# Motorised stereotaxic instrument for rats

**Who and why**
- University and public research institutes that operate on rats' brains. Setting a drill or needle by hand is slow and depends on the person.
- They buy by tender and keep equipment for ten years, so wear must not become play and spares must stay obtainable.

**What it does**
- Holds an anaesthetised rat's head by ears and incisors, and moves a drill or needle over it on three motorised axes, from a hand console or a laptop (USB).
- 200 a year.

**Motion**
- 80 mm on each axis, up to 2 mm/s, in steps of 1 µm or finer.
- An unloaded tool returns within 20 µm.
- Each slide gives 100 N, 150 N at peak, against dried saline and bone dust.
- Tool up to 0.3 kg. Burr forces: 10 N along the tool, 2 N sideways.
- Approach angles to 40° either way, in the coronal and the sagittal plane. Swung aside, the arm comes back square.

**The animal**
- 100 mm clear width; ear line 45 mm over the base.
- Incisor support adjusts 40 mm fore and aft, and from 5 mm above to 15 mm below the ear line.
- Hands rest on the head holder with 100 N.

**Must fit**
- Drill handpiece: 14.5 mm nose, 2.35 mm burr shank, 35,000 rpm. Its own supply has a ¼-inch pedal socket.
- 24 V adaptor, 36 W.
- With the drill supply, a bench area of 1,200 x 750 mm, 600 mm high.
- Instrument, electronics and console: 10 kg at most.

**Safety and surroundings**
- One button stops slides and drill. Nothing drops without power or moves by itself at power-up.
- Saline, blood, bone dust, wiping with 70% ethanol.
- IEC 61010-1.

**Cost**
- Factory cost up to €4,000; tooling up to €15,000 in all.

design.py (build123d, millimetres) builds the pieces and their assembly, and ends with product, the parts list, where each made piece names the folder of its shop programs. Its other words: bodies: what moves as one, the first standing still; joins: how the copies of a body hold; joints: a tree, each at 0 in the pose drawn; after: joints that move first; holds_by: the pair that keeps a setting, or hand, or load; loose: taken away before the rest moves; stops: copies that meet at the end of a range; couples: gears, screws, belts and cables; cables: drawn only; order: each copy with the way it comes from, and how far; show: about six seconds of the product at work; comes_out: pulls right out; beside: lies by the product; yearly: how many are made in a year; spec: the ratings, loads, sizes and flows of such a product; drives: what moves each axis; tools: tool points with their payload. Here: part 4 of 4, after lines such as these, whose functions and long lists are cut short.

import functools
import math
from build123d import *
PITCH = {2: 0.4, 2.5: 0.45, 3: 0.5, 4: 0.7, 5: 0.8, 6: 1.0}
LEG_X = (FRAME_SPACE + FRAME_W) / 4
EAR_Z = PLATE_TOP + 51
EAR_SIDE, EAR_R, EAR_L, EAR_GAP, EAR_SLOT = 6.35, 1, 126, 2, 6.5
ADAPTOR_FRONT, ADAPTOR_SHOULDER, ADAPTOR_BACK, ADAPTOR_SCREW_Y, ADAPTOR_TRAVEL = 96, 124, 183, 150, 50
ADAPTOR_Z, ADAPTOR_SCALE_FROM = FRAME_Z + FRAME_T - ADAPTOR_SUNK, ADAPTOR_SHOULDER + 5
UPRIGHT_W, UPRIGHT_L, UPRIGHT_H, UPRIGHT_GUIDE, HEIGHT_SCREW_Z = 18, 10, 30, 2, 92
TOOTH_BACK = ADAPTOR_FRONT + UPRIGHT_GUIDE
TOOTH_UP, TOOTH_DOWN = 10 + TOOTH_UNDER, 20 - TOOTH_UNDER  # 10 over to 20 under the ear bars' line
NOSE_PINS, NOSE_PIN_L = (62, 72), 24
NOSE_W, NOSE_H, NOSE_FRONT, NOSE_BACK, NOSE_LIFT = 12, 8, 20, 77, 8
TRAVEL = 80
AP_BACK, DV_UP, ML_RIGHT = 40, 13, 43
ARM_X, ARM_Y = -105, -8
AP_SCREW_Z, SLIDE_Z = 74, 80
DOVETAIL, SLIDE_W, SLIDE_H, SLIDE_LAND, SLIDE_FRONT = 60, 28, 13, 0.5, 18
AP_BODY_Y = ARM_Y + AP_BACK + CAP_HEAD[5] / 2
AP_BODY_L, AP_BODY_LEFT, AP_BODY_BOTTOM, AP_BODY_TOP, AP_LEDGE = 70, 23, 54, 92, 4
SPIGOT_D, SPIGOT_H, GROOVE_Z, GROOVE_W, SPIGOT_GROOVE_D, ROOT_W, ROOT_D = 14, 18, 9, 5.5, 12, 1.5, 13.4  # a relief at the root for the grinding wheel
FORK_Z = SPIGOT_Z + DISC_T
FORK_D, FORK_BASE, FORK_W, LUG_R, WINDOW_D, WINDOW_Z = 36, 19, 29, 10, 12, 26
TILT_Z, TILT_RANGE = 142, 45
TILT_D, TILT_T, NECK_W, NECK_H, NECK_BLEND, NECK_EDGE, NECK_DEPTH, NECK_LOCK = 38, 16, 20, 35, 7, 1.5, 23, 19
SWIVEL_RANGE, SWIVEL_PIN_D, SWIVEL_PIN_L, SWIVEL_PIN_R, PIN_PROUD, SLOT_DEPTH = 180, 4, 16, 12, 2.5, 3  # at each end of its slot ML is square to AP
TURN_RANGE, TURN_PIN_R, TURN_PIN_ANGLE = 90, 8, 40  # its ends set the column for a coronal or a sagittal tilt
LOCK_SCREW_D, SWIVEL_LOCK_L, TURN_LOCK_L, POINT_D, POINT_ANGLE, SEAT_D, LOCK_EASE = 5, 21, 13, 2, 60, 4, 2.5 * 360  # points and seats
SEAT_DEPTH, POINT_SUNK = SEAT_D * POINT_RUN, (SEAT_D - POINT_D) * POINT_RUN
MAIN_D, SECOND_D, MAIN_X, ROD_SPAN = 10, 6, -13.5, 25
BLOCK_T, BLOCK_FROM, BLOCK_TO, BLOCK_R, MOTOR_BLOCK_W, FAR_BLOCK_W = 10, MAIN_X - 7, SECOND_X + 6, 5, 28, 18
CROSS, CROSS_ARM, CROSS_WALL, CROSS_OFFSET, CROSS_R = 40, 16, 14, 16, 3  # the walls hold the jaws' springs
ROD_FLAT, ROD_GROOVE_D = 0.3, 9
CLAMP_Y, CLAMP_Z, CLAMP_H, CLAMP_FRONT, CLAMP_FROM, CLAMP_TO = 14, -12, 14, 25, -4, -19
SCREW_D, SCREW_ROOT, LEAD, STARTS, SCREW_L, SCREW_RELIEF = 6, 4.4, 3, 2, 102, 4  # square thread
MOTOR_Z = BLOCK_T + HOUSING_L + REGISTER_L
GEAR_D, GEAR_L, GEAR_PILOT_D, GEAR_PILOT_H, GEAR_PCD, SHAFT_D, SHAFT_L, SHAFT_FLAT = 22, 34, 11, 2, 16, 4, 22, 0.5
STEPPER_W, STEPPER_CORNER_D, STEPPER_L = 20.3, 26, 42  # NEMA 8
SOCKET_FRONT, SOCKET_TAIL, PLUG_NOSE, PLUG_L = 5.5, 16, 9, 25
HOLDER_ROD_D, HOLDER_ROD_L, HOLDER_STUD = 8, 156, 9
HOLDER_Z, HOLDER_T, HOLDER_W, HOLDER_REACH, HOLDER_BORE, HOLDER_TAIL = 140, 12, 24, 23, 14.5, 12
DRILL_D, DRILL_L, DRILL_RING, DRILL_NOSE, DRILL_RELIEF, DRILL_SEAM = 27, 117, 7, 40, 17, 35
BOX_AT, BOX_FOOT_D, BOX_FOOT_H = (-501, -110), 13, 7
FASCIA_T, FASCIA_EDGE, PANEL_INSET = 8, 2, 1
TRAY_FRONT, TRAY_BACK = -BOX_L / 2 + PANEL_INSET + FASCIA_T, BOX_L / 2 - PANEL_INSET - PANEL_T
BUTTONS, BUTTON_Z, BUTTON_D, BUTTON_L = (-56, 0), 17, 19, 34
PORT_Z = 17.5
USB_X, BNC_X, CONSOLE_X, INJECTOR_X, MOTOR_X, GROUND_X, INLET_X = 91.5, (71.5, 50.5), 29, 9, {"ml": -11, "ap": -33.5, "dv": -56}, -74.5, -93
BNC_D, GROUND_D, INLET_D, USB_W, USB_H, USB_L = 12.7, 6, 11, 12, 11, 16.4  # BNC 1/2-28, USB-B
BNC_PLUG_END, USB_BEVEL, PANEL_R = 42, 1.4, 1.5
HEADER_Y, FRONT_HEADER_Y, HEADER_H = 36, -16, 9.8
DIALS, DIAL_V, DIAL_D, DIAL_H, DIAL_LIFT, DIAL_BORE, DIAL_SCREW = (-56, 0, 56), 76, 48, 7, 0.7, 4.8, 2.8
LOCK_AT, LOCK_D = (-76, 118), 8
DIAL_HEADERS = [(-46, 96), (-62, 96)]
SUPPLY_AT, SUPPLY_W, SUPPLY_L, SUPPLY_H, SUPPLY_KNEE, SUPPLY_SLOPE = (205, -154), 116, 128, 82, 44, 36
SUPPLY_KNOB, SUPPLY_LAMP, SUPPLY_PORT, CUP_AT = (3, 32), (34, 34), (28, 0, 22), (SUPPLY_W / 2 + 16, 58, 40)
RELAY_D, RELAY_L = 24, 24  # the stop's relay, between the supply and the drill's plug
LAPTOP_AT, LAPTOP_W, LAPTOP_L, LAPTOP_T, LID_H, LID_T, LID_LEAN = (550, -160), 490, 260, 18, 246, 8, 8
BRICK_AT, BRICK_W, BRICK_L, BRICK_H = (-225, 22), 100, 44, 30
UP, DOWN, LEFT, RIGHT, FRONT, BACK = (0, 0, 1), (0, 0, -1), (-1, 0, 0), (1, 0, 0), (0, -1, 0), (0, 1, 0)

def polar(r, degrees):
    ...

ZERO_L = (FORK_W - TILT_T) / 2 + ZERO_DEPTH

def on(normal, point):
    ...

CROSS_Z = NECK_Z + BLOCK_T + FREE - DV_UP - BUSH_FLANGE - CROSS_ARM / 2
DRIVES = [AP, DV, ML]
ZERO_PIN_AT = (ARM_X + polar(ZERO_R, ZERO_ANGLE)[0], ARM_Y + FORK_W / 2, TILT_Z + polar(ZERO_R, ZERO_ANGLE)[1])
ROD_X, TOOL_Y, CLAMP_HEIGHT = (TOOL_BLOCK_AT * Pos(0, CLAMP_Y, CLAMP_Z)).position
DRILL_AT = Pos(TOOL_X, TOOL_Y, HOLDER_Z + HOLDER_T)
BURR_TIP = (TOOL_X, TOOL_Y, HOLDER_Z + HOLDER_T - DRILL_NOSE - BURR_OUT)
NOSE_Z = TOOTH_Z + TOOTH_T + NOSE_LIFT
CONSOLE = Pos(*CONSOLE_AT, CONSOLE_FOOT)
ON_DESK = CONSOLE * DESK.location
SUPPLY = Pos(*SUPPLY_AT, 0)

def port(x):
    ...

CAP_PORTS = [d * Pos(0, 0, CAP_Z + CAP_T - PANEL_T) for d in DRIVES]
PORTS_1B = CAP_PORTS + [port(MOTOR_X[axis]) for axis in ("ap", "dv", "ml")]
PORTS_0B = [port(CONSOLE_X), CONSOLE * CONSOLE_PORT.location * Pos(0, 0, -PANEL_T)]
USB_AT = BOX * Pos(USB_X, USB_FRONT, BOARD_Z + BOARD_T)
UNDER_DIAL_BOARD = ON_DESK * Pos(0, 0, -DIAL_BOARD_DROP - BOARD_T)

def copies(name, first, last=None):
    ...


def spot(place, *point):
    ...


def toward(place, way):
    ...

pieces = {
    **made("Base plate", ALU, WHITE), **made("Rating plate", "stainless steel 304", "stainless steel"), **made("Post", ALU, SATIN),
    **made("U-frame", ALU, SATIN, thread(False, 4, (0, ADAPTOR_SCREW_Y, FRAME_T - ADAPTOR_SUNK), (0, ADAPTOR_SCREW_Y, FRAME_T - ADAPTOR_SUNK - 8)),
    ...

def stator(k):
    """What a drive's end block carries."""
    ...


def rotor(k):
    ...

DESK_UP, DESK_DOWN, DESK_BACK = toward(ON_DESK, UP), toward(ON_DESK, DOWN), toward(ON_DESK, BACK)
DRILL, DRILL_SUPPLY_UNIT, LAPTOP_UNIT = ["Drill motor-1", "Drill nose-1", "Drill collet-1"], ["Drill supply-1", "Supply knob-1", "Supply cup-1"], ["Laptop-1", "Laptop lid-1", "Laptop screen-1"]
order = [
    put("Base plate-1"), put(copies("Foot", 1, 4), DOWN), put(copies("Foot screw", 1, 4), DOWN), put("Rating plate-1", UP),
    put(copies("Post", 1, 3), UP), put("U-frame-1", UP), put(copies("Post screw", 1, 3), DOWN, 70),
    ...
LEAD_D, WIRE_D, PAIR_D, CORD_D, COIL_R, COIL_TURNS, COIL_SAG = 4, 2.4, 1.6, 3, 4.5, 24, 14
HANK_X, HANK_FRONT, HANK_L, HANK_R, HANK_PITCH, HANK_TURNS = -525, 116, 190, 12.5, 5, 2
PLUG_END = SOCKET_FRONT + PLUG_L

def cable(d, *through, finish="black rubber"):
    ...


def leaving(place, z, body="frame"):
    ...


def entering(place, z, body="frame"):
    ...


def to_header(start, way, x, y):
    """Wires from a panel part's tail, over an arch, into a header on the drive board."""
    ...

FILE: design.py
def motor_leads(drive, socket_at, body):
    """A turn of spare lead under the cap, so that the cap comes off without unsoldering."""
    back = drive * Pos(0, 0, MOTOR_Z + GEAR_L + STEPPER_L)
    turn = [((4, 0, 2), RIGHT), ((9.8, 5.8, 2), (-0.2, 1, 0)), ((0, 11.5, 2.5), LEFT), ((-11, 0, 3.5), FRONT), ((-3, -10.5, 4.5), (1, -0.1, 0.05)), ((2.5, -5, 6), (-0.25, 1, 0.3))]
    return cable(PAIR_D, *[[body, spot(back, *p), toward(back, way)] for p, way in turn], leaving(socket_at, -SOCKET_TAIL, body), finish="grey plastic")


def coiled(start, end):
    """The turns of the drill's cord."""
    axis = Plane(start, x_dir=BACK, z_dir=Vector(end) - Vector(start))
    rise, count = (Vector(end) - Vector(start)).length / COIL_TURNS, 3 * COIL_TURNS
    hung = lambda k: Pos(0, 0, -COIL_SAG * math.sin(math.pi * k / count)) * axis.location
    return [(spot(hung(k), *polar(COIL_R, 120 * k), rise * k / 3), toward(axis.location, (*polar(COIL_R, 120 * k + 90), rise / 2 / math.pi))) for k in range(count + 1)]


def hank():
    """The spare metre of the ML lead, from the inside out: loose turns on the bench behind the box, which lift and run out when the arm is swung or tilted."""
    points, y, z = [], HANK_FRONT, LEAD_D / 2
    for k in range(2 * HANK_TURNS):
        way, r = 1 if k % 2 else -1, HANK_R + k * HANK_PITCH / 2
        end = HANK_X + way * HANK_L / 2
        points += [((end, y, z), (way, 0, 0)), ((end + way * r, y - way * r, z), (0, -way, 0)), ((end, y - 2 * way * r, z), (-way, 0, 0))]
        y -= 2 * way * r
    return points


def behind_box(x, y):
    """The last turn of a cable that comes along the bench from the right, into a plug of the box."""
    return [((BOX_AT[0] + x + 60, y, 4), LEFT), ((BOX_AT[0] + x, y - 32, BOX_FOOT_H + PORT_Z), FRONT)]


# Rails. 24 V 1.5 A: adaptor, DC lead, inlet, fuse, power button. Motor rail, 24 V 1.2 A: from there through the stop button, which cuts it, to three TMC2226 drivers.
# 5 V 0.5 A: converter on the drive board, for the controller, the TTL ports and, over the console lead, the dial board with its three encoders, six keys and lock switch.
# AP, DV and ML steppers, 0.26 A a phase: driver, header, rear socket, seven-core cable, cap socket, motor leads. They count steps, and have no encoder or brake.
# The sense resistors cap that current whatever the controller sets, so a jam at any speed only stalls a motor. Each driver's stall output and serial line go to the controller:
# above 0.15 mm/s a stall halts all axes and raises a message. The gear head's constant lash is made up at each reversal.
# There is no homing run, since the controller can't see tilt, holder or animal. After power-up or a stall the drivers stay off until the user has read the three verniers
# and typed them in, which is the datum of the software limits; a slide moves only on a key, a dial or a cycle that the user starts.
# The ML lead is 1.4 m long: with swivel, tilt, turn and slides at their worst its plugs are 0.75 m apart, and the rest lies in loose turns behind the box.
# Injector port, motor rail and step and direction lines: the stop button cuts it too. The console's plug doesn't enter its keys, and 24 V lies on the seventh pin, which that plug lacks.
# The ground socket is wired to the drive board's ground. The laptop commands the box over USB.
# Drill motor, 0 to 30 V 1 A: its own supply, over a relay and the coiled cord. The TTL output, a fused high-side switch on the 5 V rail, holds that relay closed (40 mA) over a BNC lead,
# and the stop button's second pole opens that switch without the controller: stop. A latch keeps it open at power-up and after a stop, until the user starts the drill anew
cables = [
    cable(LEAD_D, leaving(CAP_PORTS[0], PLUG_END, "slide"), ["slide", (ARM_X + 14, 385, 40), (0.3, 0, -1)], ((-70, 320, 3), FRONT), ((-60, 220, 3), FRONT), ((-130, 76, 3), LEFT), ((-400, 76, 3), LEFT),
          *behind_box(MOTOR_X["ap"], 76), entering(PORTS_1B[3], PLUG_END)),

    cable(LEAD_D, leaving(CAP_PORTS[1], PLUG_END, "column"), ["column", (ARM_X + 6, ARM_Y + 14, 525), (-0.45, 0.9, 0)], ["column", (ARM_X - 1, ARM_Y + 29, 505), DOWN], ["column", (ARM_X, 46, 330), DOWN],
          ((-119, 56, 175), (-0.15, 0, -1)), ((-143, 62, 80), (-0.45, 0.1, -1)), ((-225, 86, 3), LEFT), ((-400, 86, 3), LEFT), *behind_box(MOTOR_X["dv"], 86), entering(PORTS_1B[4], PLUG_END)),
    cable(LEAD_D, leaving(CAP_PORTS[2], PLUG_END, "arm"), ["arm", (-400, 12, 235), (-0.1, 0, -1)], ((-395, 30, 125), DOWN), ((-428, 62, 40), (-0.6, 0.6, -0.6)), ((-458, 104, 12), (-0.7, 0.6, -0.25)),
          ((-500, HANK_FRONT, LEAD_D / 2), LEFT), *hank(), ((-485, 102, 10), (-1, -0.3, 0.25)), ((BOX_AT[0] + MOTOR_X["ml"], 70, 21), (0, -1, 0.15)), entering(PORTS_1B[5], PLUG_END)),
    *[motor_leads(d, p, body) for d, p, body in zip(DRIVES, CAP_PORTS, ("slide", "column", "arm"))],
    cable(CORD_D, leaving(DRILL_AT, DRILL_RING + DRILL_L + DRILL_RELIEF, "holder"), ["holder", (13, TOOL_Y, 303), RIGHT], ["holder", (58, TOOL_Y, 268), (0.6, 0, -0.8)], *coiled((84, TOOL_Y, 228), (256, TOOL_Y, 72)),
          ((269, -22, 42), (0.05, -0.9, -0.4)), ((269, -96, 34), FRONT), ((267, -156 - RELAY_L, 29), (-0.2, -1, -0.1)), ((246, -201 - RELAY_L, 21), LEFT), entering(SUPPLY * on(FRONT, SUPPLY_PORT), RELAY_L + 30)),
    cable(LEAD_D, leaving(PORTS_0B[1], PLUG_END), ((-350, 32, 18), LEFT), ((-435, 42, 25), LEFT), entering(PORTS_0B[0], PLUG_END)),
    cable(CORD_D, ((BRICK_AT[0] - BRICK_W / 2, BRICK_AT[1], BRICK_H / 2), LEFT), ((-296, 46, 10), BACK), ((-330, 96, 8), LEFT), *behind_box(INLET_X, 96), entering(port(INLET_X), 32)),
    cable(LEAD_D, (spot(USB_AT, 0, 29, USB_H / 2), BACK), ((-380, 60, 4), RIGHT), ((-180, 56, 8), RIGHT), ((-110, 40, 3), RIGHT), ((100, 22, 3), RIGHT), ((200, 24, 3), RIGHT),
          ((LAPTOP_AT[0] - LAPTOP_W / 2, 30, LAPTOP_T - 6), RIGHT)),
    cable(CORD_D, leaving(port(BNC_X[1]), BNC_PLUG_END), ((-425, 44, 10), RIGHT), ((-380, 67, 2), RIGHT), ((-180, 64, 8), RIGHT), ((-110, 48, 3), RIGHT), ((110, 30, 3), RIGHT),
          ((150, 15, 12), FRONT), ((138, -40, 3), FRONT), ((138, -145, 3), FRONT), ((178, -176, 10), RIGHT),
          ((SUPPLY_AT[0] + SUPPLY_PORT[0] - RELAY_D / 2, SUPPLY_AT[1] - RELAY_L / 2, SUPPLY_PORT[2]), RIGHT)),
    *[to_header((x, TRAY_BACK - tail, PORT_Z), -1, x, HEADER_Y) for x, tail in (*[(x, 14) for x in BNC_X], (GROUND_X, 12), (INLET_X, 15), *[(x, SOCKET_TAIL) for x in (CONSOLE_X, INJECTOR_X, *MOTOR_X.values())])],
    *[to_header((x, TRAY_FRONT - FASCIA_T + BUTTON_L, BUTTON_Z), 1, x, FRONT_HEADER_Y) for x in BUTTONS],
    *[cable(PAIR_D, entering(PORTS_0B[1] * Pos(-x, 0), -SOCKET_TAIL), (spot(CONSOLE, x - 52, 146, 10), FRONT), leaving(UNDER_DIAL_BOARD * Pos(*DIAL_HEADERS[0]) * Pos(x, 0), -HEADER_H),
            finish="grey plastic") for x in (-1.2, 1.2)],  # plus and transmit, receive and ground
    cable(WIRE_D, entering(ON_DESK * Pos(*LOCK_AT), -20), (spot(ON_DESK, -69, 107, -38), toward(ON_DESK, (0.54, -0.84, 0))), leaving(UNDER_DIAL_BOARD * Pos(*DIAL_HEADERS[1]), -HEADER_H), finish="grey plastic"),
]

SLIDES = [("ap", "slide", 360 / LEAD), ("dv", "column", -360 / LEAD), ("ml", "arm", -360 / LEAD)]
COLUMN_AT = (ARM_X, ARM_Y, TILT_Z)
SWIVEL_LOCK_OUT, TURN_LOCK_OUT = [360 * math.ceil((across / 2 + POINT_SUNK) / PITCH[LOCK_SCREW_D]) for across in (FORK_D - SPIGOT_GROOVE_D, NECK_W - ROD_GROOVE_D)]
HOLDER_UP = CLAMP_HEIGHT - BLOCK_TO - HOLDER_Z - HOLDER_T + 0.9  # until the holder's tail meets the block's rounded corner
HOLDER_DOWN = HOLDER_Z + HOLDER_T + HOLDER_ROD_L - CLAMP_HEIGHT + CLAMP_H / 2
product = {
    "name": "Automated stereotaxic instrument",
    "yearly": 200,
    "pieces": pieces,
    "bodies": {
        "frame": ["Base plate-1"],
        "slide": ["AP slide-1", "AP block-1", *copies("Tongue screw", 1, 2), "Spigot-1", "Spigot screw-1", "Dowel-1", "Swivel pin-1", *stator(1)],
        "fork": ["Swivel fork-1", "Stop pin-1", "Tilt screw-1", "Tilt handle-1", "Tilt bearing-1"], "swivel lock": ["Swivel lock-1"], "zero pin": ["Zero pin-1"],
        "neck": ["Tilt disc-1", "Dowel-2"], "turn lock": ["Turn lock-1"],
        "column": ["Column rod-1", "Second rod-1", "Foot block-1", "Motor block-1", *copies("Main rod screw", 1, 2), *copies("Rod screw", 1, 2), *stator(2)],
        "cross": ["Cross block-1", *copies("Main bush", 1, 4), *copies("Second bush", 1, 2), *[c for name in ("Jaw", "Jaw spring", "Jaw screw") for c in copies(name, 1, 6)],
                  *[c for name in ("Nut", "Nut screw", "Nut spring", "Follower nut") for c in copies(name, 2, 3)]],
        "arm": ["Arm rod-1", "Second rod-2", "Tool block-1", "Motor block-2", *copies("Main rod screw", 3, 4), *copies("Rod screw", 3, 4), *stator(3), "Thumb screw-5"],
        "holder": ["Holder rod-1", "Drill holder-1", "Elbow screw-1", *DRILL[:2]],
        "spindle": ["Drill collet-1", "Burr-1"],
        **{f"{axis} screw": rotor(k) for k, (axis, _, _) in enumerate(SLIDES, 1)},
        "left ear bar": ["Ear bar-1"], "right ear bar": ["Ear bar-2"],
        "adaptor": ["Adaptor slide-1", "Thumb screw-4", "Wave washer-1"], "tooth bar": ["Tooth bar-1", *copies("Nose pin", 1, 2)], "nose clamp": ["Nose clamp-1", "Nose screw-1"],
        **{f"dial {k}": [f"Dial-{k}", f"Dial screw-{k}", f"Encoder shaft-{k}"] for k in (1, 2, 3)},
    },
    # Set screws, gib and jaw screws and the holder rod's stud also have thread locker
    "joins": [
        ["Rating plate-1", "Base plate-1", "glue"], ["Cover lug-1", "Cover-1", "weld"], ["Tilt handle-1", "Tilt screw-1", "press"],
        ["Burr-1", "Drill collet-1", "press"],  # a sprung collet grips the burr, and a twist of the handpiece frees it
        ["Dowel-1", "AP slide-1", "press"], ["Swivel pin-1", "AP slide-1", "press"], ["Dowel-2", "Tilt disc-1", "press"], ["Stop pin-1", "Swivel fork-1", "press"],
        *[[c, "Tooth bar-1", "press"] for c in copies("Nose pin", 1, 2)],
        *[[c, "Cross block-1", "press"] for c in copies("Main bush", 1, 4) + copies("Second bush", 1, 2)],
        *[[c, "Tray-1", "press"] for c in copies("Standoff", 1, 6) + copies("Box foot nut", 1, 4) + copies("Case nut", 1, 4) + copies("Case nut", 6, 9)],
        ["Case nut-5", "Cover lug-1", "press"],  # nuts and standoffs are clinched: the sheet flows into their shanks
        *[[c, "Console shell-1", "press"] for c in copies("Insert", 1, 12)],  # knurled, and melted in
        *[[c, "Console shell-1", "glue"] for c in copies("Bezel", 1, 3)], *[[c, "Console floor-1", "glue"] for c in copies("Console foot", 1, 4)],
        *[[c, "Drive board-1", "solder"] for c in copies("Two-way header", 1, 3) + copies("Four-way header", 1, 5) + ["Three-way header-1", "Five-way header-1", "Six-way header-1", "USB socket-1"]],
        *[[c, "Dial board-1", "solder"] for c in ["Five-way header-2", "Four-way header-6"] + copies("Encoder", 1, 3) + copies("Key", 1, 6)],
        # Plugs go in and out by hand: the push-pull ones latch, the others are held by their contact springs
        *[[f"Motor plug-{k}", f"Motor socket-{k}", "press"] for k in range(1, 7)], *[[f"Console plug-{k}", f"Signal socket-{k}", "press"] for k in (1, 2)],
        ["DC plug-1", "Inlet-1", "press"], ["USB plug-1", "USB socket-1", "press"], ["Drill plug-1", "Drill relay-1", "press"],
        ["BNC plug-1", "BNC socket-2", "press"], ["Drill relay-1", "Drill supply-1", "press"],
    ],
    "joints": [
        {"name": "ap", "type": "slide", "on": "frame", "moves": "slide", "at": (ARM_X, AP_BODY_Y + AP_BODY_L / 2, SLIDE_Z + SLIDE_H / 2), "axis": BACK, "range": [AP_BACK - TRAVEL, AP_BACK]},
        # Swivel and turn are swung to a stop and locked in a seat, which sets ML square to AP and brings it back there after the arm was swung aside
        {"name": "swivel lock", "type": "screw", "on": "fork", "moves": "swivel lock", "at": (ARM_X + (SPIGOT_D + FORK_D) / 4, ARM_Y, FORK_Z + GROOVE_Z), "axis": RIGHT,
         "pitch": PITCH[LOCK_SCREW_D], "range": [0, SWIVEL_LOCK_OUT], "comes_out": True},
        {"name": "swivel", "type": "hinge", "on": "slide", "moves": "fork", "at": (ARM_X, ARM_Y, FORK_Z + GROOVE_Z), "axis": UP, "range": [-SWIVEL_RANGE, 0], "after": {"swivel lock": LOCK_EASE},
         "holds_by": ["Swivel lock-1", "Spigot-1"]},
        {"name": "zero pin", "type": "slide", "on": "fork", "moves": "zero pin", "at": ZERO_PIN_AT, "axis": BACK, "range": [0, ZERO_L + 2], "loose": True},
        {"name": "tilt", "type": "hinge", "on": "fork", "moves": "neck", "at": COLUMN_AT, "axis": BACK, "range": [-TILT_RANGE, TILT_RANGE], "after": {"ap": -TRAVEL + AP_BACK, "dv": DV_UP},
         "holds_by": ["Swivel fork-1", "Tilt disc-1"]},
        {"name": "turn lock", "type": "screw", "on": "neck", "moves": "turn lock", "at": (ARM_X + (MAIN_D + NECK_W) / 4, ARM_Y, TILT_Z + NECK_LOCK), "axis": RIGHT,
         "pitch": PITCH[LOCK_SCREW_D], "range": [0, TURN_LOCK_OUT], "comes_out": True},
        {"name": "turn", "type": "hinge", "on": "neck", "moves": "column", "at": (ARM_X, ARM_Y, TILT_Z + NECK_LOCK), "axis": UP, "range": [0, TURN_RANGE], "after": {"turn lock": LOCK_EASE},
         "holds_by": ["Turn lock-1", "Column rod-1"]},
        # With the holder set as drawn, the burr reaches the ear bars' height 28 down; the rest of DV serves shorter tools, and the software's floor is taught at the skull
        {"name": "dv", "type": "slide", "on": "column", "moves": "cross", "at": (ARM_X, ARM_Y, CROSS_Z + MAIN_X), "axis": UP, "range": [DV_UP - TRAVEL, DV_UP], "after": {"ap": -20}},
        {"name": "ml", "type": "slide", "on": "cross", "moves": "arm", "at": (ARM_X - MAIN_X, ARM_Y + CROSS_OFFSET, CROSS_Z), "axis": RIGHT, "range": [ML_RIGHT - TRAVEL, ML_RIGHT]},
        {"name": "holder", "type": "slide", "on": "arm", "moves": "holder", "at": (ROD_X, TOOL_Y, CLAMP_HEIGHT), "axis": DOWN, "range": [-HOLDER_UP, HOLDER_DOWN], "comes_out": True,
         "after": {"ap": -30, "dv": DV_UP}, "holds_by": ["Thumb screw-5", "Holder rod-1"]},
        {"name": "spindle", "type": "hinge", "on": "holder", "moves": "spindle", "at": spot(DRILL_AT, 0, 0, 10 - DRILL_NOSE), "axis": DOWN},
        *[{"name": f"{axis} screw", "type": "hinge", "on": body, "moves": f"{axis} screw", "at": spot(d, 0, 0, BLOCK_T / 2), "axis": toward(d, UP)} for (axis, body, _), d in zip(SLIDES, DRIVES)],
        *[{"name": f"{name} ear bar", "type": "slide", "on": "frame", "moves": f"{name} ear bar", "at": (side * LEG_X, 0, EAR_Z), "axis": (side, 0, 0), "range": [-2 * EAR_GAP, 80], "comes_out": True,
           "holds_by": [f"Pressure plate-{k}", f"Ear bar-{k}"]} for k, (name, side) in enumerate((("left", -1), ("right", 1)), 1)],
        {"name": "adaptor", "type": "slide", "on": "frame", "moves": "adaptor", "at": (0, ADAPTOR_SCREW_Y, ADAPTOR_Z), "axis": BACK, "range": [-ADAPTOR_TRAVEL / 2, ADAPTOR_TRAVEL / 2],
         "holds_by": ["Thumb screw-3", "Adaptor slide-1"]},
        {"name": "tooth bar", "type": "slide", "on": "adaptor", "moves": "tooth bar", "at": (0, TOOTH_BACK, HEIGHT_SCREW_Z), "axis": UP, "range": [-TOOTH_DOWN, TOOTH_UP], "holds_by": ["Wave washer-1", "Tooth bar-1"]},
        {"name": "nose clamp", "type": "slide", "on": "tooth bar", "moves": "nose clamp", "at": (0, NOSE_PINS[0], NOSE_Z), "axis": UP, "range": [-NOSE_LIFT, 12], "comes_out": True,
         "holds_by": ["Nose screw-1", "Nose pin-1"]},
        *[{"name": f"dial {k}", "type": "hinge", "on": "frame", "moves": f"dial {k}", "at": spot(ON_DESK, u, DIAL_V, -6), "axis": DESK_UP, "holds_by": [f"Encoder-{k}", f"Encoder shaft-{k}"]} for k, u in enumerate(DIALS, 1)],
    ],
    "stops": [{"joint": joint, "at": at, "between": pair} for joint, at, *pair in (
        ("ap", AP_BACK - TRAVEL, "AP block-1", "AP body-1"), ("ap", AP_BACK, "Spigot screw-1", "AP body-1"),
        ("dv", DV_UP - TRAVEL, "Main bush-2", "Foot block-1"), ("dv", DV_UP, "Main bush-1", "Motor block-1"),
        ("ml", ML_RIGHT - TRAVEL, "Tool block-1", "Main bush-4"), ("ml", ML_RIGHT, "Motor block-2", "Main bush-3"),
        ("swivel", -SWIVEL_RANGE, "Swivel fork-1", "Swivel pin-1"), ("swivel", 0, "Swivel fork-1", "Swivel pin-1"), ("turn", 0, "Foot block-1", "Dowel-2"), ("turn", TURN_RANGE, "Foot block-1", "Dowel-2"),
        ("swivel lock", 0, "Swivel lock-1", "Spigot-1"), ("turn lock", 0, "Turn lock-1", "Column rod-1"),
        ("tilt", -TILT_RANGE, "Tilt disc-1", "Stop pin-1"), ("tilt", TILT_RANGE, "Tilt disc-1", "Stop pin-1"), ("holder", -HOLDER_UP, "Drill holder-1", "Tool block-1"),
        ("left ear bar", -2 * EAR_GAP, "Ear bar-1", "Ear bar-2"), ("right ear bar", -2 * EAR_GAP, "Ear bar-2", "Ear bar-1"),
        ("adaptor", -ADAPTOR_TRAVEL / 2, "Adaptor slide-1", "Thumb screw-3"), ("adaptor", ADAPTOR_TRAVEL / 2, "Adaptor slide-1", "Thumb screw-3"),
        ("tooth bar", -TOOTH_DOWN, "Tooth bar-1", "Thumb screw-4"), ("tooth bar", TOOTH_UP, "Tooth bar-1", "Thumb screw-4"), ("nose clamp", -NOSE_LIFT, "Nose clamp-1", "Tooth bar-1"))],
    "couples": [{"follows": f"{axis} screw", "drive": axis, "ratio": ratio, "between": [f"Lead screw-{k}", f"Nut-{k}"], "starts": STARTS} for k, (axis, _, ratio) in enumerate(SLIDES, 1)],
    # At the 0.26 A that its driver can give, a motor stalls at 13 mN m: x 22.5 x 0.8 is 0.234 N m on the 0.3 N m coupling, of which the sprung nuts take 38 mN m.
    # 3 mm lead at 46% efficiency gives 189 N, or 239 on a bearing with its preload, and the guides drag 20. At top speed 10.8 mN m leave 130 N.
    "drives": [*[{"joint": axis, "by": [f"Gear motor-{k}", f"Gear shaft-{k}"], "rated": 100, "peak": 150, "speed": 2} for k, (axis, _, _) in enumerate(SLIDES, 1)],
               {"joint": "spindle", "by": ["Drill nose-1", "Drill collet-1"], "rated": 0.005, "peak": 0.007, "speed": 210000}],
    "tools": [{"on": "Burr-1", "at": BURR_TIP, "payload_kg": 0.3}],
    "cables": cables,
    "order": order,
    "show": [
        {"move": {"dv": 10, "ml": -30, "ap": -25}, "seconds": 1}, {"move": {"ml": 15, "ap": 8, "dial 1": 180, "dial 2": 180}, "seconds": 1.2},
        {"move": {"ml": 4, "dv": -21, "spindle": 1080, "dial 3": 270}, "seconds": 1}, {"move": {"ap": 18, "spindle": 1800}, "seconds": 0.5}, {"move": {"ml": -6, "spindle": 2520}, "seconds": 0.5},
        {"move": {"ap": 8, "spindle": 3240}, "seconds": 0.5}, {"move": {"ml": 4, "spindle": 3960}, "seconds": 0.5}, {"move": {"dv": 0, "ml": 0, "ap": 0, "spindle": 4320}, "seconds": 1},
    ],
    "beside": [*DRILL_SUPPLY_UNIT, "Drill plug-1", "Drill relay-1", *LAPTOP_UNIT, "Power adaptor-1"],
    "spec": {"grams": 8000, "volts": 24, "watts": 36},  # an estimate for instrument, drive box and console; the bought units beside them add 3.8 kg
}
